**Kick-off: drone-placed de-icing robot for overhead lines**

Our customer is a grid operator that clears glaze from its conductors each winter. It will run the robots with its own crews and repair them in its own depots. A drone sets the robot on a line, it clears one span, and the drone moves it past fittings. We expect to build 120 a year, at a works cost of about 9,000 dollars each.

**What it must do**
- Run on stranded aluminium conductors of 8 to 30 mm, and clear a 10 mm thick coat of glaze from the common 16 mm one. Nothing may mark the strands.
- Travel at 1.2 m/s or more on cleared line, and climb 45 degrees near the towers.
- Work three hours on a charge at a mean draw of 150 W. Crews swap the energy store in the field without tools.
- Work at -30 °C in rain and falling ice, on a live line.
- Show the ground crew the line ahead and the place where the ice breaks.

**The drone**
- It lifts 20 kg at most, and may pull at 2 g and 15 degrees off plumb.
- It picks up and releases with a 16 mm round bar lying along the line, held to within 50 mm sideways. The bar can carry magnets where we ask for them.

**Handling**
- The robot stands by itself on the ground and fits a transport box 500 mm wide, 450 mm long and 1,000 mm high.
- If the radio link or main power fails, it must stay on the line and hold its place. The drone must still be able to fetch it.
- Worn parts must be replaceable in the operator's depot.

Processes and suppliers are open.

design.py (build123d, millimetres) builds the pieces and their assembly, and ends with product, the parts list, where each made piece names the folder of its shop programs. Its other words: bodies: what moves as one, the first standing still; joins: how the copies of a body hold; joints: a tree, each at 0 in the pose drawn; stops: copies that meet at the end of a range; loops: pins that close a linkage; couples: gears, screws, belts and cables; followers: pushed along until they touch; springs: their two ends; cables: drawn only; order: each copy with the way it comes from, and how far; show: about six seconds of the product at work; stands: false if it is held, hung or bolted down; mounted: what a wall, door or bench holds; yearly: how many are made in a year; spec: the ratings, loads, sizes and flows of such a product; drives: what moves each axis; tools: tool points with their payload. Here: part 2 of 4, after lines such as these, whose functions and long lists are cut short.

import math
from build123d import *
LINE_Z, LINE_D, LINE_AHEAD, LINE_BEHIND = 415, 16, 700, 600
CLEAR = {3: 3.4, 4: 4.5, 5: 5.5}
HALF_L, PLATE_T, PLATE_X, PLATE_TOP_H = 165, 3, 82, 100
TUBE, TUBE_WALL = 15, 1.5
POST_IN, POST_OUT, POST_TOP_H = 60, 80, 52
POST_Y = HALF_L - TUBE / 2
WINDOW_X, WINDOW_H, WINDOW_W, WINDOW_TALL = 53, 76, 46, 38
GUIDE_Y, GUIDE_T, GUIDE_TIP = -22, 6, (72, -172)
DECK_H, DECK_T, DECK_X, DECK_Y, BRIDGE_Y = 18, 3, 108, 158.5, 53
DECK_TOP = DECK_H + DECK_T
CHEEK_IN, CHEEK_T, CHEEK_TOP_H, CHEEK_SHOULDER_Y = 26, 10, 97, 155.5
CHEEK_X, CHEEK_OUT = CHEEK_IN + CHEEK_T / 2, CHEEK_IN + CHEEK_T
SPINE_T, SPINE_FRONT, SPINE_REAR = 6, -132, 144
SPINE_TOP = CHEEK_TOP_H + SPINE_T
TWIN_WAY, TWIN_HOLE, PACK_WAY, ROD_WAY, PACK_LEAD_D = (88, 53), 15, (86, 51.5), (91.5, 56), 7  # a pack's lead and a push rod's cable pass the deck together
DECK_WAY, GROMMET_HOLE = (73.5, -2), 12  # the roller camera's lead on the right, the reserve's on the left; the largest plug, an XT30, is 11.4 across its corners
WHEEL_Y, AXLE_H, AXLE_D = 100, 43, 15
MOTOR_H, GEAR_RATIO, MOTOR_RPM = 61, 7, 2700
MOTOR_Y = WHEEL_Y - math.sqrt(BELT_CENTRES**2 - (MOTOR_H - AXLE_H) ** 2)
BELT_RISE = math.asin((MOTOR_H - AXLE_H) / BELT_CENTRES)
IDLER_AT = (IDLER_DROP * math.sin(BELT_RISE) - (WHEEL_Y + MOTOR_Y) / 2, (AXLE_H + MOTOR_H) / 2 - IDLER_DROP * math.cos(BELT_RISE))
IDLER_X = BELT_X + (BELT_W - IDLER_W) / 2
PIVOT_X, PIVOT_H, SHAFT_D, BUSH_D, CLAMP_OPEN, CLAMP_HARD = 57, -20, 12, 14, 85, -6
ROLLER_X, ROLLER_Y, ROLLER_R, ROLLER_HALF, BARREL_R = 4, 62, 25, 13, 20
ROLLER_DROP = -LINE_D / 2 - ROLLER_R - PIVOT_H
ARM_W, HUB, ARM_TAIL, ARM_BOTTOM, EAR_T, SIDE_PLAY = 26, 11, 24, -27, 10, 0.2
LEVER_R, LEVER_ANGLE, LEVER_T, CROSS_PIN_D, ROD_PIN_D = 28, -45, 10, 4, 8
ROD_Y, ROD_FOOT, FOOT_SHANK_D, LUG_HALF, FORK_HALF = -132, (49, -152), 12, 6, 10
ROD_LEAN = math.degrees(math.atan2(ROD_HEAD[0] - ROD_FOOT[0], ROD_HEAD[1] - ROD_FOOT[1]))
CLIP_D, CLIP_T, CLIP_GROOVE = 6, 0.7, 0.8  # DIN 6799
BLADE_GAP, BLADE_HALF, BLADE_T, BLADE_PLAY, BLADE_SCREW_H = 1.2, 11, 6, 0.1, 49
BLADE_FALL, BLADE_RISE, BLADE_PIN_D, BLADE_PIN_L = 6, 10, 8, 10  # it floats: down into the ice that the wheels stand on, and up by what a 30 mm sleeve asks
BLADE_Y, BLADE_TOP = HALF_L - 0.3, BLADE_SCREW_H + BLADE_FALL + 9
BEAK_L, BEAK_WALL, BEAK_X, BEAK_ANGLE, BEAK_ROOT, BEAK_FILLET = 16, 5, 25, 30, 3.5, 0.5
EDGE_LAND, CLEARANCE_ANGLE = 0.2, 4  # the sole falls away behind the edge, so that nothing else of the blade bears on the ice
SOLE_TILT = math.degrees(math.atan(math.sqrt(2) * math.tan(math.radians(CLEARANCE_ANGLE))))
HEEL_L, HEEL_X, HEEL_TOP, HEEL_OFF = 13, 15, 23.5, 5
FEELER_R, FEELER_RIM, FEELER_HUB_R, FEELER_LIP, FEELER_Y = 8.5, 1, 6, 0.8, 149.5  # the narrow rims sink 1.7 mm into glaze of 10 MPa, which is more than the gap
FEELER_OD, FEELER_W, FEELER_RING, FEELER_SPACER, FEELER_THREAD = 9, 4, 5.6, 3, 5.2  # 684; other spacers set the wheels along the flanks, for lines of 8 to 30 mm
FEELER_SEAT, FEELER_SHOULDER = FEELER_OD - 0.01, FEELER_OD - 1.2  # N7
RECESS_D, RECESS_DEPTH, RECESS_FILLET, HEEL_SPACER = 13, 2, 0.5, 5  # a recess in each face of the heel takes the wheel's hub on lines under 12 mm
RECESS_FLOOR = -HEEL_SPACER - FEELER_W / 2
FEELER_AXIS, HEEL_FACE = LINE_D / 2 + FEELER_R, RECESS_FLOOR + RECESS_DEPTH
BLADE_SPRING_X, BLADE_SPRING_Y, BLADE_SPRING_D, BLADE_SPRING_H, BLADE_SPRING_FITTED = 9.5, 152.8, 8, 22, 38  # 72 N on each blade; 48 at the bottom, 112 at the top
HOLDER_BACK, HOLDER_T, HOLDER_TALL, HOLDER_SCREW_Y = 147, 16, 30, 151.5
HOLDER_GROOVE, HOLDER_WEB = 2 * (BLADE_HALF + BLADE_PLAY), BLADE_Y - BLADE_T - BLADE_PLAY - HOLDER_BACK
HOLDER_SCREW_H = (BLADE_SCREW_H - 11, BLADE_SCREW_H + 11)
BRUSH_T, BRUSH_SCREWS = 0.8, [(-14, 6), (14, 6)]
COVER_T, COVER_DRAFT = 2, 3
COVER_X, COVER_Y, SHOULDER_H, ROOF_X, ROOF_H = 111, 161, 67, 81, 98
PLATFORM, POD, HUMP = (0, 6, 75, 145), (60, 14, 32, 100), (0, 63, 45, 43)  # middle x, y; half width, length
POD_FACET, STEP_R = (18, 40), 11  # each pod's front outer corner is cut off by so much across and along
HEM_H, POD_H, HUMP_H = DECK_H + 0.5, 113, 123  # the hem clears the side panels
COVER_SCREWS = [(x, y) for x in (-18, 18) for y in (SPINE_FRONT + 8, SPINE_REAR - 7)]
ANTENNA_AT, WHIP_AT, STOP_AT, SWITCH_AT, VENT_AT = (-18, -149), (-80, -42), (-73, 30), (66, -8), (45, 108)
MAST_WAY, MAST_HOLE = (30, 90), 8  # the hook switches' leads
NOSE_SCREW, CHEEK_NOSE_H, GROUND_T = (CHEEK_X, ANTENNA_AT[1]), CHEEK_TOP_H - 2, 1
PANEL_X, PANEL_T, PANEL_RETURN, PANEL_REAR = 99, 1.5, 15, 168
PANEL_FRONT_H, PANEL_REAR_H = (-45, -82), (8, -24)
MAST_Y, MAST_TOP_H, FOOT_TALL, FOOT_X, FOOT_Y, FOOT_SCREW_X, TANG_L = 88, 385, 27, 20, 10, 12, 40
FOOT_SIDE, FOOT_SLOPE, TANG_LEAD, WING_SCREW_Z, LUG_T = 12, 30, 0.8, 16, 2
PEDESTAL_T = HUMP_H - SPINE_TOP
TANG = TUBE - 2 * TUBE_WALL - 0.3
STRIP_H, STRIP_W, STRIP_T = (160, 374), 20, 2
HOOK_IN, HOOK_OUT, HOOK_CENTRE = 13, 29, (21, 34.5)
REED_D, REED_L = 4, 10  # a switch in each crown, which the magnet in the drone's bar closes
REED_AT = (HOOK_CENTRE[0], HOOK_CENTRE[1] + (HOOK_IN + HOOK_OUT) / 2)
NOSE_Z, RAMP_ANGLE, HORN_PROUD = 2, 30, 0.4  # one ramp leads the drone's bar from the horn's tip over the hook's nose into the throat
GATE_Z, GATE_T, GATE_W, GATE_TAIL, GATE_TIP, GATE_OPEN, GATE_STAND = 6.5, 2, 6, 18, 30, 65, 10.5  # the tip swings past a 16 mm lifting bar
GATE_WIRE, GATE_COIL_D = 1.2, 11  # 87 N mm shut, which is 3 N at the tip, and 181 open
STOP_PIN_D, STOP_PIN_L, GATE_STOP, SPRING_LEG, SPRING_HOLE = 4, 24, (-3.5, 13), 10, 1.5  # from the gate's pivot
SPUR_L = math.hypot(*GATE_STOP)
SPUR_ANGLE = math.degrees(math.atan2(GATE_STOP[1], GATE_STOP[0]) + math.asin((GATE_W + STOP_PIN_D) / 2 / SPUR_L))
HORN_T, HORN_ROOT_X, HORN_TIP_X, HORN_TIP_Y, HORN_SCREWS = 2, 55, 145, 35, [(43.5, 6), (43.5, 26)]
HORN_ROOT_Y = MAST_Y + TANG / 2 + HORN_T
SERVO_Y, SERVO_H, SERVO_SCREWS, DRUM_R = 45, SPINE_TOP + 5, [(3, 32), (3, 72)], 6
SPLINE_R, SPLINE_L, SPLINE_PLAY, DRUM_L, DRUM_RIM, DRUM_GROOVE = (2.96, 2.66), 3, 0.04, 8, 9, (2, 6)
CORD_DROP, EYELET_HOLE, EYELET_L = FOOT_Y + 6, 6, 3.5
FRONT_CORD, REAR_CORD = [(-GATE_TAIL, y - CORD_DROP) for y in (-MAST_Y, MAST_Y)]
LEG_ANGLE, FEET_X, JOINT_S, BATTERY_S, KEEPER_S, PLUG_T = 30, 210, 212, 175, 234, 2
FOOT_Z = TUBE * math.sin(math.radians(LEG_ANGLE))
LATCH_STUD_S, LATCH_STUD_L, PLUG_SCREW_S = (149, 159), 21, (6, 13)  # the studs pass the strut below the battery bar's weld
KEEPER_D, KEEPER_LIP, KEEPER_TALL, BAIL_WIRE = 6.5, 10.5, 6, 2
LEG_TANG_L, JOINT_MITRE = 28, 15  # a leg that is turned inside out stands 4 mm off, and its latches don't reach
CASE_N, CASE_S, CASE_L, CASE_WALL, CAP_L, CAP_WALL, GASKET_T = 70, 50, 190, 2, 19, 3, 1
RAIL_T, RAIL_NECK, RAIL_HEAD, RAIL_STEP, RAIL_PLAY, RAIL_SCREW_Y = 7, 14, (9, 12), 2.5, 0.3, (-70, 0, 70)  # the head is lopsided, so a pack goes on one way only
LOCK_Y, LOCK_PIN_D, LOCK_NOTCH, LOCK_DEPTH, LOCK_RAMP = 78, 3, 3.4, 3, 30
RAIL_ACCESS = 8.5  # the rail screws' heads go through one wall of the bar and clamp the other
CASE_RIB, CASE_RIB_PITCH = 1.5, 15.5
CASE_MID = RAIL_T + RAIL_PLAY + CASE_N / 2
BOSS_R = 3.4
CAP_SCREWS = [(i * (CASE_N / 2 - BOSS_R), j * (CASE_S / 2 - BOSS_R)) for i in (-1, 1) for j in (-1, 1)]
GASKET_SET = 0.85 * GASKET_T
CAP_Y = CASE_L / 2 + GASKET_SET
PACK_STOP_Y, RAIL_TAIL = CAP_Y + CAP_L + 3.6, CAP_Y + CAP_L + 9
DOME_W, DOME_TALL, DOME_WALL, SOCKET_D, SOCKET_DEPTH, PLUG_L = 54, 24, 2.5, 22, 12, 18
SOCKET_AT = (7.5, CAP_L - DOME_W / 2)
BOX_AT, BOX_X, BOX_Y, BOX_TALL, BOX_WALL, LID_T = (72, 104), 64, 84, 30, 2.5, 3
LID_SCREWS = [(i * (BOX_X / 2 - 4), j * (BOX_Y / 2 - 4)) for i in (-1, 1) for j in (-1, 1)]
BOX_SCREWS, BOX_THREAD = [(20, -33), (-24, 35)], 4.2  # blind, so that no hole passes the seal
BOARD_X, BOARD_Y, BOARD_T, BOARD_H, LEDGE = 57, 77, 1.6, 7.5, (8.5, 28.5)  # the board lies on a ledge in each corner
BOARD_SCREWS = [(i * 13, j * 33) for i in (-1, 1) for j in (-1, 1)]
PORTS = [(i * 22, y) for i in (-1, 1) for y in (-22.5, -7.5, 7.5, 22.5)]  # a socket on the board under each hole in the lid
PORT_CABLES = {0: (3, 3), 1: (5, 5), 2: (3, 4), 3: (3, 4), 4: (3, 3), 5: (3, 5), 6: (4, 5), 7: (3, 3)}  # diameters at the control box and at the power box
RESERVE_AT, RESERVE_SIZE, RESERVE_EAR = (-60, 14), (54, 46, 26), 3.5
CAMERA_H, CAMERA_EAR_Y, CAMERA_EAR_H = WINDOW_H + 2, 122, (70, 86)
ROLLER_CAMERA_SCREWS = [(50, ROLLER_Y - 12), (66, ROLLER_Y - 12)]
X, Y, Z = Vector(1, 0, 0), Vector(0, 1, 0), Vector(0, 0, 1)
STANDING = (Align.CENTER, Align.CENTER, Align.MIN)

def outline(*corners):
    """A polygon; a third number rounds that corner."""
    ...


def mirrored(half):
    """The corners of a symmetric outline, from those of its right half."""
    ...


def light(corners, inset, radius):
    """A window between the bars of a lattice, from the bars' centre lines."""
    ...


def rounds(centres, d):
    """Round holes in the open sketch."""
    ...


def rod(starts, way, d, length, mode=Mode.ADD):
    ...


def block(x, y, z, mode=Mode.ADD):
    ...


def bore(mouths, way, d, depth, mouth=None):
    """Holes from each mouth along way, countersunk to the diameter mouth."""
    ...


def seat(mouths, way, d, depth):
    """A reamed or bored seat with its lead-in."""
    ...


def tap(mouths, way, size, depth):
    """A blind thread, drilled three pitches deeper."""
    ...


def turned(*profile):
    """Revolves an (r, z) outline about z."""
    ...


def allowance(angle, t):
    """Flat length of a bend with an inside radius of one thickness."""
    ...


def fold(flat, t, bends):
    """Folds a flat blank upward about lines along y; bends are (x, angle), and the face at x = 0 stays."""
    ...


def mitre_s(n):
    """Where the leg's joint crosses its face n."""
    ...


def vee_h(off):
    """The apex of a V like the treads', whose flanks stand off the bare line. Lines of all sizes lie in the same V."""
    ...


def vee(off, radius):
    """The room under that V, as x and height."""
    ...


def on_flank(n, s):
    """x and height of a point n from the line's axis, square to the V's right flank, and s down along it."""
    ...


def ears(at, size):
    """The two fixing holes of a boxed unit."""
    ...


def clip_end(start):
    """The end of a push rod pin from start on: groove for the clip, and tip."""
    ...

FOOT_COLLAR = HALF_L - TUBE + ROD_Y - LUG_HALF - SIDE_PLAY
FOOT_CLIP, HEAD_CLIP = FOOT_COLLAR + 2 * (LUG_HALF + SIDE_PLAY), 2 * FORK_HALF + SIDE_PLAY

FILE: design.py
def make_rod_foot_pin():
    r = FOOT_SHANK_D / 2 + 0.02
    with BuildPart() as pin:
        turned((0, 1 - TUBE), (r - 0.4, 1 - TUBE), (r, 2 - TUBE), (r, 0), (7.5, 0), (7.5, FOOT_COLLAR), (ROD_PIN_D / 2 - 0.025, FOOT_COLLAR), *clip_end(FOOT_CLIP))
    return pin.part


def make_rod_head_pin():
    with BuildPart() as pin:
        turned((0, -2.5), (5.1, -2.5), (5.5, -2.1), (5.5, 0), (ROD_PIN_D / 2 - 0.025, 0), *clip_end(HEAD_CLIP))
    return pin.part


def make_push_rod_case():
    """Foot lug, gearbox, screw tube and the motor beside it."""
    with BuildPart() as case:
        with BuildSketch(Plane.XY.offset(9)):
            SlotCenterPoint((0, 13.5), (0, 27), 28)
        extrude(amount=22)
        rod([(0, -LUG_HALF, 0)], Y, 16, 2 * LUG_HALF)
        block((-8, 8), (-LUG_HALF, LUG_HALF), (0, 9))
        rod([(0, 0, 31)], Z, 20, 58)
        rod([(0, 27, 31)], Z, 27, 50)
        bore([(0, -LUG_HALF, 0)], Y, ROD_PIN_D, 2 * LUG_HALF)
        bore([(0, 0, 89)], -Z, 12.1, 74)
    return case.part


def make_push_rod():
    """The rod with its fork; the pin is at z = 0."""
    with BuildPart() as ram:
        rod([(0, -FORK_HALF, 0)], Y, 15, 2 * FORK_HALF)
        block((-6, 6), (-FORK_HALF, FORK_HALF), (-24, 0))
        block((-8, 8), (-LEVER_T / 2 - SIDE_PLAY, LEVER_T / 2 + SIDE_PLAY), (-21, 8), Mode.SUBTRACT)
        rod([(0, 0, -24)], -Z, 12, 73)
        bore([(0, -FORK_HALF, 0)], Y, ROD_PIN_D, 2 * FORK_HALF)
    return ram.part


def make_bush(length, flange=0):
    with BuildPart() as bush:
        rod([(0, 0, 0)], -Z, BUSH_D, length)
        if flange:
            rod([(0, 0, 0)], Z, flange, 1)
        bore([(0, 0, 1)], -Z, SHAFT_D + 0.05, length + 1)
    return bush.part


# ======================================================================== cutter


WING_TIP = [(BEAK_X + out, vee_h(BLADE_GAP) - BEAK_X + out) for out in (0, BEAK_WALL / math.sqrt(2))]


def beak_section():
    return outline(*mirrored([(0, vee_h(BLADE_GAP), BEAK_ROOT), *WING_TIP, (0, vee_h(BLADE_GAP + BEAK_WALL))]))


def shank_section():
    shoulder = (21, vee_h(BLADE_GAP + BEAK_WALL) - 21, 6)
    return outline(*mirrored([(0, vee_h(BLADE_GAP), BEAK_ROOT), *WING_TIP, shoulder, (21, 16, 4), (BLADE_HALF, 21, 5), (BLADE_HALF, BLADE_TOP, 4)]))


def heel_section():
    """Its two faces stand square to the flanks, and carry the feeler wheels."""
    return outline(*mirrored([(0, vee_h(HEEL_OFF), BEAK_ROOT), on_flank(LINE_D / 2 + HEEL_OFF, HEEL_FACE), (HEEL_X, HEEL_X - HEEL_FACE * math.sqrt(2)), (HEEL_X, HEEL_TOP)]))


def sole_section():
    """The room under the blade, through the apex of the edge and square to the sole."""
    apex = Pos(0, -BEAK_L, vee_h(BLADE_GAP)) * Rot(90 + SOLE_TILT, 0, 0)
    return apex * Pos(0, -vee_h(BLADE_GAP)) * vee(BLADE_GAP, BEAK_ROOT)


def make_blade():
    """A V gouge that peels the ice off both flanks, where the treads run. Its edge is its foremost and lowest point, and the chip on the bevel
    draws it in until the feeler wheels behind it meet the strands. The shank's face is y = 0."""
    edge, rise = LINE_D / 2 + BLADE_GAP + EDGE_LAND, BEAK_WALL - EDGE_LAND
    x, h = on_flank(FEELER_AXIS, RECESS_FLOOR)
    with BuildPart() as recess:
        turned((0, 0), (RECESS_D / 2, 0, RECESS_FILLET), (RECESS_D / 2, RECESS_DEPTH), (0, RECESS_DEPTH))
    with BuildPart() as blade:
        with BuildSketch(Plane.XZ):
            add(shank_section())
            with Locations((0, BLADE_SCREW_H + (BLADE_FALL - BLADE_RISE) / 2)):
                SlotCenterToCenter(BLADE_FALL + BLADE_RISE, BLADE_PIN_D + 0.2, rotation=90, mode=Mode.SUBTRACT)
        extrude(amount=-BLADE_T)
        extrude(Plane.XZ * beak_section(), BEAK_L, dir=-Y)
        fillet([blade.edges().sort_by_distance((side * 10, 0, vee_h(BLADE_GAP + BEAK_WALL) - 10))[0] for side in (-1, 1)], BEAK_FILLET)
        extrude(sole_section(), 2 * BEAK_L, both=True, mode=Mode.SUBTRACT)
        extrude(Plane.XZ.offset(-BLADE_T) * heel_section(), HEEL_L, dir=Y)
        for side in (-1, 1):
            with BuildSketch(Plane.YZ.rotated((0, side * 45, 0))):
                Polygon((-BEAK_L, edge), (rise / math.tan(math.radians(BEAK_ANGLE)) - BEAK_L, edge + rise), (-BEAK_L, edge + BEAK_WALL), align=None)
            extrude(amount=2 * BEAK_X, both=True, mode=Mode.SUBTRACT)
            floor = Plane((side * x, BLADE_Y - FEELER_Y, h), x_dir=Y, z_dir=X * side - Z)
            add(floor * recess.part, mode=Mode.SUBTRACT)
            tap([floor.origin], -floor.z_dir, 4, FEELER_THREAD)
            bore([(side * BLADE_SPRING_X, BLADE_Y - BLADE_SPRING_Y, HEEL_TOP)], -Z, BLADE_SPRING_D + 0.5, HEEL_TOP - BLADE_SPRING_H)
    return blade.part


def make_feeler_wheel():
    """Rolls on the bare flank behind the edge, and keeps the edge off the strands. On a thick coat it hangs clear beside the crown, and into a thin one it sinks."""
    r, half, c = FEELER_SEAT / 2, FEELER_W / 2, 0.3
    with BuildPart() as wheel:
        turned((FEELER_SHOULDER / 2, -half - FEELER_LIP), (FEELER_HUB_R, -half - FEELER_LIP), (FEELER_HUB_R, -FEELER_RIM / 2), (FEELER_R, -FEELER_RIM / 2), (FEELER_R, FEELER_RIM / 2),
               (FEELER_HUB_R, FEELER_RIM / 2), (FEELER_HUB_R, half), (r + c, half), (r, half - c), (r, -half), (FEELER_SHOULDER / 2, -half))
    return wheel.part


BLADE_PIN_Y = BLADE_Y + BLADE_PLAY - BLADE_PIN_L


def make_blade_holder():
    """Ties the cheeks together at each end, guides the blade and houses its springs."""
    bottom = BLADE_SCREW_H - HOLDER_TALL / 2
    with BuildPart() as holder:
        block((-CHEEK_IN, CHEEK_IN), (-HOLDER_T, 0), (-HOLDER_TALL / 2, HOLDER_TALL / 2))
        block((-HOLDER_GROOVE / 2, HOLDER_GROOVE / 2), (-HOLDER_T, -HOLDER_WEB), (-HOLDER_TALL / 2, HOLDER_TALL / 2), Mode.SUBTRACT)
        bore([(0, 0, 0)], -Y, 6, HOLDER_WEB)
        seat([(0, -HOLDER_WEB, 0)], Y, BLADE_PIN_D, HOLDER_BACK + HOLDER_WEB - BLADE_PIN_Y)
        for side in (-1, 1):
            bore([(side * BLADE_SPRING_X, HOLDER_BACK - BLADE_SPRING_Y, -HOLDER_TALL / 2)], Z, BLADE_SPRING_D + 0.5, BLADE_SPRING_H + BLADE_SPRING_FITTED - bottom)
            tap([(side * CHEEK_IN, HOLDER_BACK - HOLDER_SCREW_Y, h - BLADE_SCREW_H) for h in HOLDER_SCREW_H], X * -side, 4, 7.5)
    return holder.part


def make_bonding_brush():
    with BuildPart() as brush:
        with BuildSketch(Plane.XZ):
            add(outline(*mirrored([(14, -3), (19, DECK_H)])))
            add(vee(-0.3, 2), mode=Mode.SUBTRACT)
        extrude(amount=BRUSH_T)
        block((-19, 19), (0, 11), (DECK_H - BRUSH_T, DECK_H))
        bore([(x, y, DECK_H) for x, y in BRUSH_SCREWS], -Z, CLEAR[3], BRUSH_T)
    return brush.part


# ======================================================================== covers


def step_plan(x, y, half_x, half_y):
    return outline(*[(x + i * half_x, y + j * half_y, STEP_R) for i, j in ((-1, -1), (1, -1), (1, 1), (-1, 1))])


def pod_plan(side):
    (x, y, half_x, half_y), (across, along) = POD, POD_FACET
    inner, outer, front, rear = x - half_x, x + half_x, y - half_y, y + half_y
    return outline(*[(side * u, v, STEP_R) for u, v in ((inner, front), (outer - across, front), (outer, front + along), (outer, rear), (inner, rear))[::side]])


def grown(plan, by):
    with BuildSketch() as shape:
        add(plan)
        offset(amount=by)
    return shape.sketch


def cover_body(skin, below=0):
    """The cover as a solid, skin outside its inner face; below carries the skirt on down, for the forming tool."""
    lean = math.tan(math.radians(COVER_DRAFT))

    with BuildPart() as body:
        rise, bevel, sections = SHOULDER_H - HEM_H, 0.4 * skin, []
        for h, x, y in ((HEM_H - below, COVER_X + below * lean, COVER_Y + below * lean), (SHOULDER_H + bevel, COVER_X - rise * lean, COVER_Y - rise * lean),
                        (ROOF_H + skin, ROOF_X - 0.55 * skin, COVER_Y - (ROOF_H - HEM_H) * lean)):
            with BuildSketch(Plane.XY.offset(h)) as section:
                RectangleRounded(2 * (x + skin), 2 * (y + skin), 7 + skin)
            sections.append(section.sketch)
        loft(sections, ruled=True)
        fillet(body.edges().group_by(Axis.Z)[-1], 1.5 + skin)
        tiers = [(step_plan(*PLATFORM), ROOF_H - 2, SPINE_TOP, 0.6), *[(pod_plan(side), SHOULDER_H + 6, POD_H, 0.12) for side in (1, -1)], (step_plan(*HUMP), ROOF_H, HUMP_H, 0.2)]
        for plan, foot, top, slope in tiers:
            spread, less = (top + skin - foot) * slope, 2 + skin * (slope - math.hypot(1, slope))
            with BuildPart() as step:
                loft([Pos(0, 0, h) * grown(plan, by - less) for h, by in ((foot, spread), (top + skin, 0))], ruled=True)
                fillet(step.edges().group_by(Axis.Z)[-1], 2.5 + skin)
    return body.part

def cover_notch(front):
    """What is routed out of an end wall, as x and height; the end plate hides it."""
    post, step, holder, low = POST_OUT + 1.5, POST_TOP_H + 1.5, BLADE_SCREW_H + HOLDER_TALL / 2 + 1.5, DECK_H - 10
    right = [(post, low, 3.5), (post, step, 3.5), (CHEEK_IN + 1.5, step), (CHEEK_IN + 1.5, holder, 3.5), (BLADE_HALF + 1.5, holder), (BLADE_HALF + 1.5, BLADE_TOP + BLADE_RISE + 1.5, 3.5)]
    if not front:
        return outline(*mirrored(right))
    lamp = [(-CHEEK_OUT, holder), (-CHEEK_OUT, CAMERA_H + 14, 3.5), (-WINDOW_X - 20, CAMERA_H + 14, 3.5), (-WINDOW_X - 20, step)]
    return outline(*mirrored(right)[:8], *lamp, *mirrored(right)[-2:])


def mast_opening(y):
    with BuildSketch() as opening:
        with Locations((0, y)):
            RectangleRounded(2 * FOOT_X + 2, 2 * FOOT_Y + 2, 3.5)
    return opening.sketch


NOTCH_Y, LENS_AT, LENS_HOLE = 152, (WINDOW_X + 1, CAMERA_H), 25


def make_cover():
    """A hood against falling ice and rain; what it covers is sealed by itself."""
    top = HUMP_H + COVER_T
    with BuildPart() as cover:
        add(cover_body(COVER_T))
        add(cover_body(0, 5), mode=Mode.SUBTRACT)
        for end in (-1, 1):
            extrude(Plane.XZ.offset(-end * NOTCH_Y) * cover_notch(end < 0), HALF_L - NOTCH_Y, dir=Y * end, mode=Mode.SUBTRACT)
            extrude(Plane.XY.offset(top) * mast_opening(end * MAST_Y), top - SPINE_TOP + 1, dir=-Z, mode=Mode.SUBTRACT)
        bore([(LENS_AT[0], -HALF_L, LENS_AT[1])], Y, LENS_HOLE, HALF_L - NOTCH_Y)
        for points, d in (([*COVER_SCREWS, NOSE_SCREW, FRONT_CORD, VENT_AT], 4), ([REAR_CORD], EYELET_HOLE), ([ANTENNA_AT, WHIP_AT, SWITCH_AT], 6.5), ([STOP_AT], 16.5), ([MAST_WAY], MAST_HOLE)):
            bore([(x, y, top) for x, y in points], -Z, d, top - ROOF_H + 1)
    return cover.part


def make_antenna_plate():
    """The strip on the nose, which earths the whip's foot to the frame."""
    with BuildPart() as plate:
        with BuildSketch():
            with Locations(((ANTENNA_AT[0] + NOSE_SCREW[0]) / 2, ANTENNA_AT[1])):
                RectangleRounded(NOSE_SCREW[0] - ANTENNA_AT[0] + 12, 11, 2)
            rounds([ANTENNA_AT], 6.5)
            rounds([NOSE_SCREW], CLEAR[3])
        extrude(amount=GROUND_T)
    return plate.part


def make_vent_plug():
    with BuildPart() as plug:
        turned((0, -COVER_T - 2), (1.6, -COVER_T - 2), (2, -COVER_T), (2, 0), (3.5, 0), (3.5, 2, 1), (0, 2))
    return plug.part


def panel_blank():
    """The right side panel, flat and seen from inside: x is -y of the robot. Gives the blank and its bends."""
    flange, half = PANEL_RETURN - 2 * PANEL_T, allowance(90, PANEL_T) / 2
    front, rear = HALF_L - 2 * PANEL_T + half, -PANEL_REAR + 2 * PANEL_T - half
    nose, tail = front + half + flange, rear - half - flange
    blank = outline((tail, DECK_H, 2), (tail, -32, 2), (14, -32, 30), (70, -92, 12), (nose, -92, 2), (nose, -38, 2), (146, -38, 10), (76, DECK_H, 20))
    return blank, [(front, 90), (rear, 90)]


PANEL_SCREWS = [(-POST_Y, h) for h in PANEL_FRONT_H] + [(POST_Y, h) for h in PANEL_REAR_H]


def make_right_panel():
    blank, bends = panel_blank()
    with BuildPart() as panel:
        add(fold(blank, PANEL_T, bends))
        bore([(-y, h, 0) for y, h in PANEL_SCREWS], Z, CLEAR[3], PANEL_T)
    return panel.part


def make_left_panel():
    right = make_right_panel()
    with BuildPart() as panel:
        add(right)
        mirror(about=Plane.YZ, mode=Mode.REPLACE)
    return panel.part


GUARD_H, GUARD_BASE = sum(PANEL_REAR_H) / 2, 4


def make_lever_guard():
    """Shuts the notch of the side panel. The post's outer face is x = 0."""
    out, web, wall = 16.5, TUBE / 2 - 3, 3
    with BuildPart() as guard:
        with BuildSketch():
            add(outline((0, -TUBE / 2), (GUARD_BASE, -TUBE / 2), (GUARD_BASE, web - 1.2, 1), (out, web + 9, 10), (out, 70), (out - wall, 70), (out - wall, web + 9.3, 4), (0, web - 1.2, 2)))
        extrude(amount=DECK_H - GUARD_H - 0.3, both=True)
        bore([(0, 0, h - GUARD_H) for h in PANEL_REAR_H], X, CLEAR[3], GUARD_BASE)
    return guard.part


# ======================================================================== mast


def make_mast_foot():
    with BuildPart() as foot:
        with BuildSketch(Plane.XZ):
            Polygon(*mirrored([(FOOT_X, 0), (FOOT_X, FOOT_SIDE), (FOOT_X - (FOOT_TALL - FOOT_SIDE) * math.tan(math.radians(FOOT_SLOPE)), FOOT_TALL)]), align=None)
        extrude(amount=FOOT_Y, both=True)
        with BuildSketch():
            RectangleRounded(2 * FOOT_X, 2 * FOOT_Y, 2)
        extrude(amount=FOOT_TALL, mode=Mode.INTERSECT)
        with BuildSketch(Plane.XY.offset(FOOT_TALL)):
            RectangleRounded(TANG, TANG, 1.5)
        extrude(amount=TANG_L)
        chamfer(foot.edges().group_by(Axis.Z)[-1], TANG_LEAD)
        bore([(-TANG / 2, 0, STRIP_H[0] - base) for base in (SPINE_TOP, HUMP_H)], X, CLEAR[4], TANG)  # the lower strip's bolt, as front or as rear foot
        tap([(side * FOOT_SCREW_X, 0, 0) for side in (-1, 1)], Z, 5, 11.5)
        tap([(0, -FOOT_Y, WING_SCREW_Z)], Y, 4, 10)
    return foot.part


def make_tether_lug():
    """An eye for the crew's earthing lead, under the wing screw on the front foot."""
    eye = (-15, 5)
    with BuildPart() as lug:
        with BuildSketch():
            SlotCenterPoint((eye[0] / 2, eye[1] / 2), eye, 9)
            rounds([(0, 0), eye], CLEAR[4])
        extrude(amount=LUG_T)
    return lug.part


def make_wing_screw():
    with BuildPart() as screw:
        turned((0, -10), (2, -10), (2, 0), (4, 0), (3, 4), (0, 4))
        with BuildSketch(Plane.XZ):
            add(outline(*mirrored([(3, 1), (10, 4, 2), (9, 10, 2), (2, 4)])))
        extrude(amount=1, both=True)
    return screw.part


def make_mast_pedestal():
    with BuildPart() as pedestal:
        with BuildSketch():
            RectangleRounded(2 * FOOT_X, 2 * FOOT_Y, 2)
            rounds([(-FOOT_SCREW_X, 0), (FOOT_SCREW_X, 0)], CLEAR[5])
        extrude(amount=PEDESTAL_T)
    return pedestal.part


def tube(length):
    with BuildSketch() as section:
        Rectangle(TUBE, TUBE)
        Rectangle(TUBE - 2 * TUBE_WALL, TUBE - 2 * TUBE_WALL, mode=Mode.SUBTRACT)
    extrude(section.sketch, length)


FRONT_POST_H = SPINE_TOP + FOOT_TALL
REAR_POST_H = FRONT_POST_H + PEDESTAL_T


def make_mast_post(start):
    with BuildPart() as post:
        tube(MAST_TOP_H - start)
        bore([(-TUBE / 2, 0, h - start) for h in STRIP_H], X, CLEAR[4], TUBE)
    return post.part


def make_front_mast_post():
    return make_mast_post(FRONT_POST_H)


def make_rear_mast_post():
    return make_mast_post(REAR_POST_H)


def make_mast_strip():
    with BuildPart() as strip:
        with BuildSketch():
            RectangleRounded(2 * MAST_Y + TUBE, STRIP_W, 2)
            rounds([(-MAST_Y, 0), (MAST_Y, 0)], CLEAR[4])
        extrude(amount=STRIP_T)
    return strip.part


def make_mast_brace():
    """The lower strip and the diagonal of the left side, in one."""
    rise = STRIP_H[1] - STRIP_H[0]
    with BuildPart() as brace:
        with BuildSketch():
            RectangleRounded(2 * MAST_Y + TUBE, STRIP_W, 2)
            SlotCenterPoint((0, rise / 2), (-MAST_Y, rise), 12)
            fillet(vertices().sort_by_distance((MAST_Y - 16, STRIP_W / 2, 0))[0], 2)
            rounds([(-MAST_Y, 0), (MAST_Y, 0), (-MAST_Y, rise)], CLEAR[4])
        extrude(amount=STRIP_T)
    return brace.part


def ramp_z(x):
    """The underside of the hook's nose, carried on along the horn."""
    return NOSE_Z - (x - HOOK_CENTRE[0] - HOOK_IN) * math.tan(math.radians(RAMP_ANGLE))


def make_hook():
    """The top of the post is z = 0; the tang lies inside it."""
    x, z = HOOK_CENTRE
    with BuildPart() as hook:
        with BuildSketch(Plane.XZ):
            add(outline(*mirrored([(TANG / 2 - 1, -30), (TANG / 2, -28), (TANG / 2, 1.5, 4), (x - HOOK_IN, 6, 4), (x - HOOK_IN, z)])))
            add(outline((x + HOOK_IN, z), (x + HOOK_IN, NOSE_Z, 3), (x + HOOK_OUT, ramp_z(x + HOOK_OUT), 2), (x + HOOK_OUT, z)))
            with BuildLine():
                CenterArc(HOOK_CENTRE, (HOOK_IN + HOOK_OUT) / 2, 0, 180)
            trace(line_width=HOOK_OUT - HOOK_IN)
            rounds([(0, GATE_Z), *HORN_SCREWS], 3)
        extrude(amount=TANG / 2, both=True)
        bore([(GATE_STOP[0], -TANG / 2, GATE_Z + GATE_STOP[1])], Y, STOP_PIN_D, TANG)
        bore([(0, -TANG / 2, GATE_Z + SPRING_LEG)], Y, SPRING_HOLE, 4)
        bore([(REED_AT[0], TANG / 2, REED_AT[1])], -Y, REED_D + 0.1, REED_L)
        bore([(-TANG / 2, 0, STRIP_H[1] - MAST_TOP_H)], X, CLEAR[4], TANG)
    return hook.part


def make_gate():
    with BuildPart() as gate:
        with BuildSketch():
            tip = GATE_TIP - GATE_W / 2
            SlotCenterPoint(((tip - GATE_TAIL) / 2, 0), (tip, 0), GATE_W)
            with Locations(Rot(0, 0, SPUR_ANGLE)):  # bears on the stop pin
                SlotCenterPoint((SPUR_L / 2, 0), (SPUR_L, 0), GATE_W)
            Circle(GATE_COIL_D / 2 + 0.5)
            with Locations((-GATE_TAIL, 0)):
                Circle(3.5)
            rounds([(0, 0)], 5)
            rounds([(-GATE_TAIL, 0), (SPRING_LEG, 0)], 2)
        extrude(amount=GATE_T)
    return gate.part


GATE_BUSH_L, GATE_BUSH_BORE = GATE_STAND + GATE_T + 0.3, 3.2


def make_gate_bush():
    with BuildPart() as bush:
        turned((GATE_BUSH_BORE / 2, 0), (4.3, 0), (4.3, GATE_STAND), (2.4, GATE_STAND), (2.4, GATE_BUSH_L - 0.2), (2.2, GATE_BUSH_L), (GATE_BUSH_BORE / 2, GATE_BUSH_L))
    return bush.part


def make_gate_spring():  # torsion spring, one leg in the hook and one in the gate
    r, low, high = GATE_COIL_D / 2, 0.9, GATE_STAND - 0.9
    with BuildPart() as spring:
        add(Pos(0, 0, 0.15) * make_ring(GATE_COIL_D - GATE_WIRE, GATE_COIL_D + GATE_WIRE, GATE_STAND - 0.3))
        rod([(0, r, low)], Y, GATE_WIRE, SPRING_LEG - r)
        rod([(r, 0, high)], X, GATE_WIRE, SPRING_LEG - r)
        rod([(0, SPRING_LEG, low + 0.7)], -Z, GATE_WIRE + 0.1, 5)
        rod([(SPRING_LEG, 0, high - 0.7)], Z, GATE_WIRE + 0.1, 4)
    return spring.part


def horn_blank():
    """The guide horn, flat: tip bar, two lattice arms, two tabs. y is the height over the posts. Gives the blank and its bends."""
    run, spread = HORN_TIP_X - HORN_ROOT_X, HORN_ROOT_Y - HORN_TIP_Y
    tip_bend = math.degrees(math.atan2(run, spread))
    root_bend = 90 - tip_bend
    setback = [2 * HORN_T * math.tan(math.radians(a / 2)) for a in (tip_bend, root_bend)]
    start = HORN_TIP_Y - setback[0] + allowance(tip_bend, HORN_T)
    end = start + math.hypot(run, spread) - sum(setback)
    tab = end + allowance(root_bend, HORN_T) - setback[1] + HORN_ROOT_X  # less the hook's x gives the blank's x

    def at(share, height):
        return start + share * (end - start), height

    def edge(x):
        return ramp_z(x) - HORN_PROUD

    def under(share, inset=0):
        return at(share, edge(HORN_TIP_X - 2 - share * (run - 3)) + inset)

    top = [at(0.02, -51), at(0.26, -23), at(0.55, 5), at(0.97, 31)]
    low = [under(0.02), under(0.29), under(0.58), under(0.97)]
    root, tab_end = HORN_ROOT_X - 1, HOOK_CENTRE[0] + HOOK_IN + 4  # the edge is relieved across the bend, so the bar meets no level stretch
    with BuildSketch() as blank:
        Polygon(*mirrored([*low, at(0.99, edge(root)), (tab - root, edge(root)), (tab - tab_end, edge(tab_end)), (tab - tab_end, 31), *reversed(top)]), align=None)
        windows = [[under(0.07, 0.5), low[1], top[1], at(0.07, -45)], [low[1], low[2], top[1]], [top[1], low[2], top[2]],
                   [low[2], under(0.94, 0.5), top[2]], [top[2], under(0.94, 0.5), at(0.94, 29.5)]]
        for side in (-1, 1):
            for corners in windows:
                add(light([(side * x, y) for x, y in corners], 2.1, 0.8), mode=Mode.SUBTRACT)
            rounds([(side * (tab - x), z) for x, z in HORN_SCREWS], CLEAR[3])
        with Locations((0, -55.5)):
            SlotOverall(50, 4, mode=Mode.SUBTRACT)
    lines = [(start - allowance(tip_bend, HORN_T) / 2, tip_bend), (end + allowance(root_bend, HORN_T) / 2, root_bend)]
    return blank.sketch, [(side * x, angle) for x, angle in reversed(lines) for side in (-1, 1)]


def make_guide_horn():
    blank, bends = horn_blank()
    with BuildPart() as horn:
        add(fold(blank, HORN_T, bends))
    return horn.part


def spline(play=0):
    """Corners of the servos' standard 25-tooth output spline."""
    return [((SPLINE_R[k % 2] + play) * math.cos(k * math.pi / 25), (SPLINE_R[k % 2] + play) * math.sin(k * math.pi / 25)) for k in range(50)]


def make_cord_drum():
    r, (near, far), c = SPLINE_R[1] + SPLINE_PLAY, DRUM_GROOVE, 0.3
    with BuildPart() as drum:
        turned((r, 0), (DRUM_RIM - c, 0), (DRUM_RIM, c), (DRUM_RIM, near), (DRUM_R - 0.5, near), (DRUM_R - 0.5, far), (DRUM_RIM, far), (DRUM_RIM, DRUM_L - c),
               (DRUM_RIM - c, DRUM_L), (CLEAR[3] / 2, DRUM_L), (CLEAR[3] / 2, SPLINE_L), (r, SPLINE_L))
        extrude(outline(*spline(SPLINE_PLAY)), SPLINE_L, dir=Z, mode=Mode.SUBTRACT)
        bore([(0, side * (DRUM_R + 0.8), DRUM_L) for side in (-1, 1)], -Z, 1.5, DRUM_L)
    return drum.part


def make_gate_servo():
    """A flat servo; the output's axis is x."""
    with BuildPart() as servo:
        block((-12, 18), (-8, 22), (-5, 5))
        block((-2, 8), (-17, 31), (-5, -3))
        bore([(x, y - SERVO_Y, -3) for x, y in SERVO_SCREWS], -Z, CLEAR[3], 2)
        bore([(-12, 0, 0)], X, 6, 8)
    return servo.part


def make_servo_shaft():
    with BuildPart() as shaft:
        rod([(0, 0, -9.9)], Z, 2 * SPLINE_R[0], 9.6)
        extrude(Plane.XY.offset(-0.3) * outline(*spline()), SPLINE_L + 0.3, dir=Z)
        bore([(0, 0, SPLINE_L)], -Z, 3, 6.5)
    return shaft.part


def make_cord_eyelet():  # its trumpet turns the cord on a radius of 3
    with BuildPart() as eyelet:
        turned((1.75, -EYELET_L, 3), (5.5, -EYELET_L), (5.5, 0), (EYELET_HOLE / 2 - 0.05, 0), (EYELET_HOLE / 2 - 0.05, SPINE_T), (1.75, SPINE_T, 0.5))
    return eyelet.part


def make_snap_link():
    with BuildPart() as link:
        with BuildSketch(Plane.XZ):
            for z, length, width in ((0, 30, 13), (-22.5, 20, 9)):
                with Locations((0, z)):
                    SlotOverall(length, width, rotation=90)
                    SlotOverall(length - 4, width - 4, rotation=90, mode=Mode.SUBTRACT)
        extrude(amount=1, both=True)
    return link.part


# ======================================================================== legs and batteries

BAR_L = 2 * (HALF_L - TUBE)


def make_leg_strut():
    with BuildPart() as strut:
        tube(mitre_s(0) - PLUG_T)
        split(bisect_by=Plane((0, 0, JOINT_S - PLUG_T)).rotated((0, -JOINT_MITRE, 0)), keep=Keep.BOTTOM)
        bore([(0, -TUBE / 2, s - PLUG_T) for s in LATCH_STUD_S], Y, CLEAR[3], TUBE)
        bore([(TUBE / 2, 0, s - PLUG_T) for s in PLUG_SCREW_S], -X, 2.4, TUBE_WALL)
    return strut.part


def make_foot_bar():
    with BuildPart() as bar:
        tube(BAR_L)
        bore([(0, -TUBE / 2, BAR_L / 2)], Y, 3, TUBE_WALL)  # vent
    return bar.part


def make_battery_bar():
    with BuildPart() as bar:
        tube(BAR_L)
        for d, depth in ((RAIL_ACCESS, TUBE_WALL), (CLEAR[4], TUBE)):
            bore([(-TUBE / 2, 0, BAR_L / 2 + y) for y in RAIL_SCREW_Y], X, d, depth)
    return bar.part


def make_foot_plug():
    with BuildPart() as plug:
        with BuildSketch():
            RectangleRounded(TUBE, TUBE, 1)
        extrude(amount=PLUG_T)
        with BuildSketch(Plane.XY.offset(PLUG_T)):
            RectangleRounded(TANG, TANG, 1)
        extrude(amount=16)
        chamfer(plug.edges().group_by(Axis.Z)[-1], 0.8)
        bore([(TANG / 2, 0, s) for s in PLUG_SCREW_S], -X, 1.7, TANG)
    return plug.part


def make_leg_latch():
    """Base, lever and bail of a toggle latch, shut; y is up the strut from the battery bar, z out of its face."""
    inside = KEEPER_LIP + 0.5  # slack, the bail passes over the keeper's lip; drawn tight, it lies under it
    reach = KEEPER_S - BATTERY_S - (inside - KEEPER_D) / 2
    with BuildPart() as latch:
        block((-6.5, 6.5), (LATCH_STUD_S[0] - BATTERY_S - 3, 24), (0, 1.5))
        rod([(0, s - BATTERY_S, 0) for s in LATCH_STUD_S], -Z, 3, LATCH_STUD_L)
        for side in (-1, 1):
            with BuildSketch(Plane.YZ.offset(side * 5.75)):
                add(outline((-10, 1), (24, 1), (24, 9, 3), (-10, 12, 2)))
            extrude(amount=0.75, both=True)
        block((-6.5, 6.5), (9, 20), (7.5, 9))
        with BuildSketch(Plane.XY.offset(2)):
            with Locations((0, reach - 18)):
                SlotCenterToCenter(36, inside + 2 * BAIL_WIRE, rotation=90)
                SlotCenterToCenter(36, inside, rotation=90, mode=Mode.SUBTRACT)
        extrude(amount=BAIL_WIRE)
    return latch.part


def make_latch_catch():
    with BuildPart() as catch:
        with BuildSketch(Plane.YZ):
            add(outline((-10, 2), (-10, 11), (-26, 10, 2), (-26, 5, 2)))
        extrude(amount=6.5, both=True)
    return catch.part


def make_latch_keeper():
    with BuildPart() as keeper:
        turned((1.7, 0), (6.5, 0), (6.5, 1.5), (KEEPER_D / 2, 1.5), (KEEPER_D / 2, 4.3), (KEEPER_LIP / 2, 4.3), (KEEPER_LIP / 2, KEEPER_TALL, 0.6), (1.7, KEEPER_TALL))
    return keeper.part


def rail_section(play):
    neck, upper, lower = RAIL_NECK / 2 + play, -RAIL_HEAD[0] - play, RAIL_HEAD[1] + play
    return outline((0, -neck), (RAIL_STEP - play, -neck), (RAIL_STEP - play, upper), (RAIL_T + play, upper),
                   (RAIL_T + play, lower), (RAIL_STEP - play, lower), (RAIL_STEP - play, neck), (0, neck))


LOCK_N = (RAIL_STEP + RAIL_T) / 2
LOCK_THREAD = CASE_S / 2 - RAIL_HEAD[1] - RAIL_PLAY


def make_battery_rail():  # the pack slides on over the ramp, up to the stop screw, and its plunger drops into the notch
    edge, end = RAIL_HEAD[1], CASE_L / 2
    with BuildPart() as rail:
        extrude(Plane.XY.offset(-RAIL_TAIL) * rail_section(0), RAIL_TAIL + end, dir=Z)
        bore([(0, 0, y) for y in (*RAIL_SCREW_Y, -PACK_STOP_Y)], X, 4, RAIL_T)
        block((0, RAIL_T), (edge - LOCK_DEPTH, edge), (LOCK_Y - LOCK_NOTCH / 2, LOCK_Y + LOCK_NOTCH / 2), Mode.SUBTRACT)
        with BuildSketch(Plane.YZ):
            Polygon((edge, end), (edge - LOCK_DEPTH, end), (edge, end - LOCK_DEPTH / math.tan(math.radians(LOCK_RAMP))), align=None)
        extrude(amount=RAIL_T, dir=X, mode=Mode.SUBTRACT)
    return rail.part


def case_room():
    """The inside of case, gasket and caps, between the four screw bosses."""
    with BuildSketch() as room:
        Rectangle(CASE_N - 2 * CASE_WALL, CASE_S - 2 * CASE_WALL)
        rounds(CAP_SCREWS, 2 * BOSS_R)
    return room.faces().sort_by(SortBy.AREA)[-1]


def make_battery_case():
    """An extrusion along z, with a T slot toward -x."""
    with BuildPart() as case:
        with BuildSketch():
            RectangleRounded(CASE_N, CASE_S, BOSS_R)
            with Locations((-CASE_N / 2 - RAIL_T, CASE_S / 2)):  # the lower lip is thick, for the plunger's thread
                Rectangle(RAIL_T + BOSS_R, CASE_S / 2 + RAIL_HEAD[0] + RAIL_PLAY + CASE_WALL, align=(Align.MIN, Align.MAX))
            with Locations((-CASE_MID, 0)):
                add(rail_section(RAIL_PLAY), mode=Mode.SUBTRACT)
            with Locations((CASE_N / 2, 0)):
                with GridLocations(0, CASE_RIB_PITCH, 1, 3):
                    RectangleRounded(2 * CASE_RIB, CASE_RIB_PITCH - 3.5, 0.5)
            add(case_room(), mode=Mode.SUBTRACT)
        extrude(amount=CASE_L / 2, both=True)
        for side in (-1, 1):
            tap([(x, y, side * CASE_L / 2) for x, y in CAP_SCREWS], Z * -side, 3, 10)
        bore([(LOCK_N - CASE_MID, CASE_S / 2, LOCK_Y)], -Y, 6, LOCK_THREAD)
    return case.part


def make_battery_gasket():
    with BuildPart() as gasket:
        with BuildSketch():
            RectangleRounded(CASE_N, CASE_S, BOSS_R)
            add(case_room(), mode=Mode.SUBTRACT)
            rounds(CAP_SCREWS, 3.2)
        extrude(amount=GASKET_T)
    return gasket.part


def make_battery_cap():
    with BuildPart() as cap:
        with BuildSketch():
            RectangleRounded(CASE_N, CASE_S, BOSS_R)
            with Locations(*[(x - math.copysign(0.6, x), y) for x, y in CAP_SCREWS]):
                Circle(BOSS_R + 1.2)
            with Locations(*[(CASE_N / 2 - 2, side * 14) for side in (-1, 1)]):
                RectangleRounded(8, 20, 3)
            with Locations((-CASE_N / 2 - 5, 0)):
                Rectangle(10, CASE_S + 10, mode=Mode.SUBTRACT)
        extrude(amount=CAP_L)
        extrude(case_room(), CAP_L - CAP_WALL, dir=Z, mode=Mode.SUBTRACT)
        bore([(x, y, 0) for x, y in CAP_SCREWS], Z, CLEAR[3], CAP_L)
    return cap.part


GAUGE_SIZE, GAUGE_N = (14, 30), -6


def make_gauge_cap():
    """The cap with the charge gauge and the dome, which is the room for the socket and the slack of the leads."""
    (n, z), plain, top = SOCKET_AT, make_battery_cap(), CASE_S / 2 + DOME_TALL

    def dome(skin):
        with BuildPart() as solid:
            with BuildSketch(Plane.XZ.offset(CASE_S / 2 + 0.5 + skin)):
                with Locations(SOCKET_AT):
                    RectangleRounded(DOME_W - 2 * skin, DOME_W - 2 * skin, 16 - skin)
            extrude(amount=DOME_TALL - 0.5 - 2 * skin)
            fillet(solid.edges().group_by(Axis.Y)[0], 12 - skin)
        return solid.part

    outside, inside = dome(0), dome(DOME_WALL)
    with BuildPart() as cap:
        add([plain, outside])
        block((n - 17, n + 17), (-CASE_S / 2 - 1, 1 - CASE_S / 2), (0, CAP_L - 1.5))
        add(inside, mode=Mode.SUBTRACT)
        block((n - 13, n + 13), (-CASE_S / 2 - 5, CASE_WALL - CASE_S / 2), (3, CAP_L - CAP_WALL), Mode.SUBTRACT)
        bore([(n, -top, z)], Y, SOCKET_D + 0.3, DOME_WALL)
        with BuildSketch(Plane.XY.offset(CAP_L)):
            with Locations((GAUGE_N, 0)):
                RectangleRounded(GAUGE_SIZE[0] + 0.4, GAUGE_SIZE[1] + 0.4, 2)
        extrude(amount=-1.5, mode=Mode.SUBTRACT)
        bore([(GAUGE_N, 0, CAP_L)], -Z, 4, CAP_WALL)
    return cap.part


def make_charge_gauge():
    with BuildPart() as gauge:
        with BuildSketch():
            RectangleRounded(*GAUGE_SIZE, 2)
        extrude(amount=2)
    return gauge.part


def make_battery_plug():
    with BuildPart() as plug:
        turned((0, -SOCKET_DEPTH), (SOCKET_D / 2, -SOCKET_DEPTH), (SOCKET_D / 2, 0), (14, 0), (14, 9, 6), (5.5, 10), (5, PLUG_L), (0, PLUG_L))
    return plug.part


def make_cell_pack():
    cell, pitch, half = 21, 21.3, CAP_Y + CAP_L - CAP_WALL - 0.2
    with BuildPart() as pack:
        rod([(i * pitch, j * pitch / 2, -106) for i in (-1, 0, 1) for j in (-1, 1)], Z, cell, 212)
        for z, thick in ((-half, 10), (-38, 6), (32, 6), (half - 10, 10)):
            with BuildSketch(Plane.XY.offset(z)):
                RectangleRounded(CASE_N - 2 * CASE_WALL - 0.4, CASE_S - 2 * CASE_WALL - 0.4, 14)
            extrude(amount=thick)
        block((GAUGE_N - 4, GAUGE_N + 4), (-CASE_S / 2, 4), (half - 4, half), Mode.SUBTRACT)  # the way of the gauge's leads
    return pack.part


def make_lock_plunger():
    pin, tip = LOCK_PIN_D / 2, -LOCK_THREAD - RAIL_PLAY - LOCK_DEPTH  # its spring holds the pin on the notch's floor
    with BuildPart() as plunger:
        turned((0, tip), (pin, tip, 0.8), (pin, -12), (3, -12), (3, 0), (4, 0), (4, 5), (1.5, 5), (1.5, 9), (0, 9))
        with BuildSketch(Plane.YZ):
            with Locations((0, 14)):
                Circle(7)
                Circle(5.8, mode=Mode.SUBTRACT)
        extrude(amount=0.6, both=True)
    return plunger.part


# ======================================================================== electronics


def four_ways(quarter):
    """An outline that is symmetric about both axes, from the corners of its first quarter."""
    return outline(*mirrored([*[(x, -y, r) for x, y, r in reversed(quarter)], *quarter]))


def box_room():
    x, y, corner = BOX_X / 2 - BOX_WALL, BOX_Y / 2 - BOX_WALL, 10.5
    return four_ways([(x, y - corner, 6.5), (x - corner, y, 6.5)])


def make_shield_box():
    x, y, (ledge_x, ledge_y) = BOX_X / 2 - BOX_WALL - 0.5, BOX_Y / 2 - BOX_WALL - 0.5, LEDGE
    quarter = [(x, ledge_y, 6.5), (ledge_x, ledge_y, 2), (ledge_x, y, 6.5)]
    with BuildPart() as box:
        with BuildSketch():
            RectangleRounded(BOX_X, BOX_Y, 4)
        extrude(amount=BOX_TALL)
        for floor, room in ((BOARD_H, box_room()), (BOX_WALL, four_ways(quarter))):
            extrude(Plane.XY.offset(floor) * room, BOX_TALL, dir=Z, mode=Mode.SUBTRACT)
        tap([(x, y, BOX_TALL) for x, y in LID_SCREWS], -Z, 3, 8)
        tap([(x, y, BOARD_H) for x, y in BOARD_SCREWS], -Z, 3, BOX_THREAD)
        tap([(x, y, 0) for x, y in BOX_SCREWS], Z, 3, BOX_THREAD)
    return box.part


def make_box_lid():
    with BuildPart() as lid:
        with BuildSketch():
            RectangleRounded(BOX_X, BOX_Y, 4)
            rounds(LID_SCREWS, CLEAR[3])
            rounds([PORTS[k] for k in PORT_CABLES], GROMMET_HOLE)
        extrude(amount=LID_T)
    return lid.part


def make_box_gasket():
    with BuildPart() as gasket:
        with BuildSketch():
            RectangleRounded(BOX_X, BOX_Y, 4)
            add(box_room(), mode=Mode.SUBTRACT)
            rounds(LID_SCREWS, 3.2)
        extrude(amount=GASKET_T)
    return gasket.part


BOARD_CORNERS = mirrored([(BOARD_X / 2 - 10, -BOARD_Y / 2), (BOARD_X / 2, 10 - BOARD_Y / 2), (BOARD_X / 2, BOARD_Y / 2 - 10), (BOARD_X / 2 - 10, BOARD_Y / 2)])


def make_board():
    with BuildPart() as board:
        with BuildSketch():
            Polygon(*BOARD_CORNERS, align=None)
            rounds(BOARD_SCREWS, 3.2)
        extrude(amount=BOARD_T)
    return board.part


def make_power_board():
    return make_board()


def make_control_board():
    return make_board()


def make_boxed_unit(size, fins=0, ear=3):
    """A bought unit that stands on two ears."""
    width, length, tall = size
    with BuildPart() as unit:
        with BuildSketch():
            RectangleRounded(width, length, 2)
        extrude(amount=tall)
        block((-6, 6), (-length / 2 - 8, length / 2 + 8), (0, ear))
        bore([(x, y, 0) for x, y in ears((0, 0), size)], Z, CLEAR[3], ear)
        for k in range(fins):
            block((width / 2 - 4, width / 2), (-length / 2, length / 2), (3 + 4 * k, 5 + 4 * k), Mode.SUBTRACT)
    return unit.part

def make_reserve_battery():
    """Hangs under the deck; its lead leaves by a recess under the grommet."""
    unit = make_boxed_unit(RESERVE_SIZE, ear=RESERVE_EAR)
    with BuildPart() as battery:
        add(unit)
        bore([(-DECK_WAY[0] - RESERVE_AT[0], DECK_WAY[1] + RESERVE_AT[1], 0)], Z, GROMMET_HOLE + 3, 2)
    return battery.part


def make_nose_unit(side, width, lens):
    """Camera or lamp with its fixing ear; the cheek's outer face is x = 0."""
    front = 0.5 - CHEEK_SHOULDER_Y
    with BuildPart() as unit:
        block(sorted((0, side * width)), (front, -CAMERA_EAR_Y - 6), (-15, 15))
        block(sorted((0, side * 3)), (-CAMERA_EAR_Y - 6, 4 - CAMERA_EAR_Y), (-13, 13))
        bore([(0, -CAMERA_EAR_Y, h - CAMERA_H) for h in CAMERA_EAR_H], X * side, CLEAR[3], 3)
        if lens:
            rod([(side * (WINDOW_X + 1 - CHEEK_OUT), front, 0)], -Y, lens, 1.5)
    return unit.part


def make_roller_camera():
    with BuildPart() as camera:
        block((44, 72), (ROLLER_Y - 17, ROLLER_Y + 6.5), (-22, 0))
        rod([(44, ROLLER_Y, -12)], -X, 12, 6)
        bore([(x, y, 0) for x, y in ROLLER_CAMERA_SCREWS], -Z, 3, 7)
    return camera.part


def make_antenna():
    with BuildPart() as antenna:
        turned((0, -COVER_T - 7), (3.15, -COVER_T - 7), (3.15, 0), (4.5, 0), (4.5, 2), (3, 3), (3, 30), (2.2, 34), (2, 81, 1.5), (0, 81))
    return antenna.part


def make_wire_whip():
    with BuildPart() as whip:
        turned((0, -COVER_T - 7), (3.15, -COVER_T - 7), (3.15, 0), (4.5, 0), (4.5, 2), (2, 3), (0.8, 10), (0.8, 66), (0, 66))
    return whip.part


def make_stop_button():
    with BuildPart() as button:
        turned((0, -20), (8, -20), (8, 0), (11, 0), (11, 3), (7, 3), (7, 5), (13, 5), (13, 11, 4), (0, 13))
    return button.part


def make_main_switch():
    with BuildPart() as switch:
        turned((0, -14), (3, -14), (3, 0), (5.5, 0), (5.5, 3), (2.5, 5), (1.8, 12, 1), (0, 12))
    return switch.part


# ======================================================================== standard parts

HEADS = {"cap": {3: (5.5, 3), 4: (7, 4), 5: (8.5, 5)}, "button": {3: (5.7, 1.65), 4: (7.6, 2.2), 5: (9.5, 2.75), 6: (10.5, 3.3)}, "sunk": {4: (8.96, 2.48)}, "pan": {2.2: (4.2, 1.8)}}
KEYS = {"cap": {3: 2.5, 4: 3, 5: 4}, "button": {3: 2, 4: 2.5, 5: 3, 6: 4}, "sunk": {4: 2.5}, "pan": {2.2: 1.5}}
NORMS = {"cap": "ISO4762 M", "button": "ISO7380 M", "sunk": "ISO10642 M", "pan": "TAPPING "}


def make_screw(kind, size, length):
    across, tall = HEADS[kind][size]
    r, head = size / 2, across / 2
    top = {"cap": [(r, 0), (head, 0), (head, tall, 0.1 * size), (0, tall)], "sunk": [(r, -tall), (head, 0), (0, 0)]}.get(
        kind, [(r, 0), (head, 0), (head, 0.2 * tall), (0.75 * head, 0.7 * tall), (0.45 * head, tall), (0, tall)])
    with BuildPart() as screw:
        turned((0, -length), (0.8 * r, -length), (r, 0.2 * r - length), *top)
        with BuildSketch(Plane.XY.offset(top[-1][1])):
            RegularPolygon(KEYS[kind][size] / 2, 6, major_radius=False)
        extrude(amount=-0.55 * tall, mode=Mode.SUBTRACT)
    return screw.part


def make_shoulder_screw(d, length, size, thread, head, tall):  # ISO 7379
    r, tip = d / 2 - 0.01, -length - thread
    with BuildPart() as screw:
        turned((0, tip), (size / 2, tip), (size / 2, -length), (r, -length), (r, 0), (head / 2, 0), (head / 2, tall, 0.8), (0, tall))
        with BuildSketch(Plane.XY.offset(tall)):
            RegularPolygon(d / 4, 6, major_radius=False)
        extrude(amount=-0.4 * d, mode=Mode.SUBTRACT)
    return screw.part


def make_nut(size, flats, tall):
    with BuildPart() as nut:
        with BuildSketch():
            RegularPolygon(flats / 2, 6, major_radius=False)
            rounds([(0, 0)], size)
        extrude(amount=tall)
    return nut.part


def make_ring(inside, outside, tall):
    with BuildPart() as ring:
        with BuildSketch():
            Circle(outside / 2)
            rounds([(0, 0)], inside)
        extrude(amount=tall)
    return ring.part


def make_pin(d, length):
    with BuildPart() as pin:
        Cylinder(d / 2, length, align=STANDING)
        chamfer(pin.edges().filter_by(GeomType.CIRCLE), 0.1 * d)
    return pin.part


def make_grommet(hole, *ways, sheet=DECK_T):
    """Split, so that it goes on a finished lead, and pushes into the sheet; ways are (x, y, diameter), as stretched over the cables."""
    r, lip = hole / 2, 1.2
    with BuildPart() as grommet:
        turned((0, -lip), (r - 0.5, -lip), (r + 0.7, 0), (r, 0), (r, sheet), (r + lip, sheet), (r + lip, sheet + lip), (0, sheet + lip))
        for x, y, d in ways:
            bore([(x, y, -lip)], Z, d, sheet + 2 * lip)
    return grommet.part


def make_twin_grommet():  # the hole squeezes its slits shut
    return make_grommet(TWIN_HOLE + 0.3, *[(x - TWIN_WAY[0], y - TWIN_WAY[1], d) for (x, y), d in ((PACK_WAY, PACK_LEAD_D), (ROD_WAY, 3))])


def make_mast_grommet():  # the hole squeezes it on to the sleeve
    return make_grommet(MAST_HOLE + 0.8, (0, 0, 3), sheet=COVER_T)


def make_clip():
    with BuildPart() as clip:
        with BuildSketch():
            Circle(CLIP_D)
            rounds([(0, 0)], CLIP_D)
            with Locations((CLIP_D, 0)):
                Rectangle(2 * CLIP_D, 0.87 * CLIP_D, mode=Mode.SUBTRACT)
        extrude(amount=CLIP_T)
    return clip.part


# ======================================================================== where each copy stands


def at(point, z=Z, x=None):
    """A place whose z axis points along z."""
    return Plane(origin=point, z_dir=z, x_dir=x).location


BODY = Pos(0, 0, LINE_Z)
SIDES = [BODY, BODY * Rot(0, 0, 180)]  # right or front first, then the same turned half round
HANDS = (1, -1)  # right, left
CORNERS = [(hand, end) for end in (-1, 1) for hand in HANDS]
LEGS = [Rot(0, 0, turn) * Pos(FEET_X, 0, FOOT_Z) * Rot(0, -LEG_ANGLE, 0) for turn in (0, 180)]
STRUTS = [leg * Pos(-TUBE / 2, end * POST_Y, 0) for leg in LEGS for end in (-1, 1)]
FACES = [leg * at((-TUBE / 2, end * HALF_L, 0), Y * end, X * -end) for leg in LEGS for end in (-1, 1)]
PACKS = [leg * at((CASE_MID, 0, BATTERY_S), Y, X) for leg in LEGS]
PACK_ENDS = [pack * Rot(turn, 0, 0) for pack in PACKS for turn in (0, 180)]
AXLES = [side * at((0, -WHEEL_Y, AXLE_H), X, Z) for side in SIDES]
MOTORS = [side * at((0, -MOTOR_Y, MOTOR_H), X, Z) for side in SIDES]
SHAFTS = [AXLES[0], MOTORS[0], AXLES[1], MOTORS[1]]
IDLERS = [side * at((IDLER_X, *IDLER_AT), X, (0, math.cos(BELT_RISE), math.sin(BELT_RISE))) for side in SIDES]
BLADES = [side * Pos(0, -BLADE_Y, 0) for side in SIDES]
FEELERS = [side * Pos(0, -FEELER_Y, 0) * Rot(0, hand * 45, 0) * at((0, 0, FEELER_AXIS), X * hand, Y) for side in SIDES for hand in HANDS]
CLAMPS = [side * Pos(PIVOT_X, -ROLLER_Y, PIVOT_H) for side in SIDES]
LEVERS = [BODY * Pos(hand * PIVOT_X, ROD_Y, PIVOT_H) * Rot(0, 0, 90 - 90 * hand) for hand in HANDS]
ROLLERS = [clamp * at((ROLLER_X - PIVOT_X, 0, ROLLER_DROP), -X, Z) for clamp in CLAMPS]
RODS = [BODY * Pos(hand * ROD_FOOT[0], ROD_Y, ROD_FOOT[1]) * Rot(0, hand * ROD_LEAN, 0) for hand in HANDS]
GUIDES = [BODY * at((0, GUIDE_Y, 0), Y * -hand, X * hand) for hand in HANDS]
HOOKS = [BODY * Pos(0, y, MAST_TOP_H) for y in (-MAST_Y, MAST_Y)]
GATES = [hook * at((0, -TANG / 2, GATE_Z), -Y, X) for hook in HOOKS]
BOXES = [side * Pos(*BOX_AT, DECK_TOP) for side in SIDES]  # control board on the right, power board on the left
DRUM = BODY * at((4 - GATE_TAIL, SERVO_Y, SERVO_H), -X, Z)
LID_H = BOX_TALL + GASKET_SET
MAST_BOLTS = [(y, h) for h in STRIP_H for y in (-MAST_Y, MAST_Y)]  # the first three also hold the brace
STRIP_OUT = TUBE / 2 + STRIP_T
LINK_H = (175, 195)  # each link has 16 of stroke and as much again to spare over the cover
PANEL_GAP = PANEL_X - PANEL_T - POST_OUT
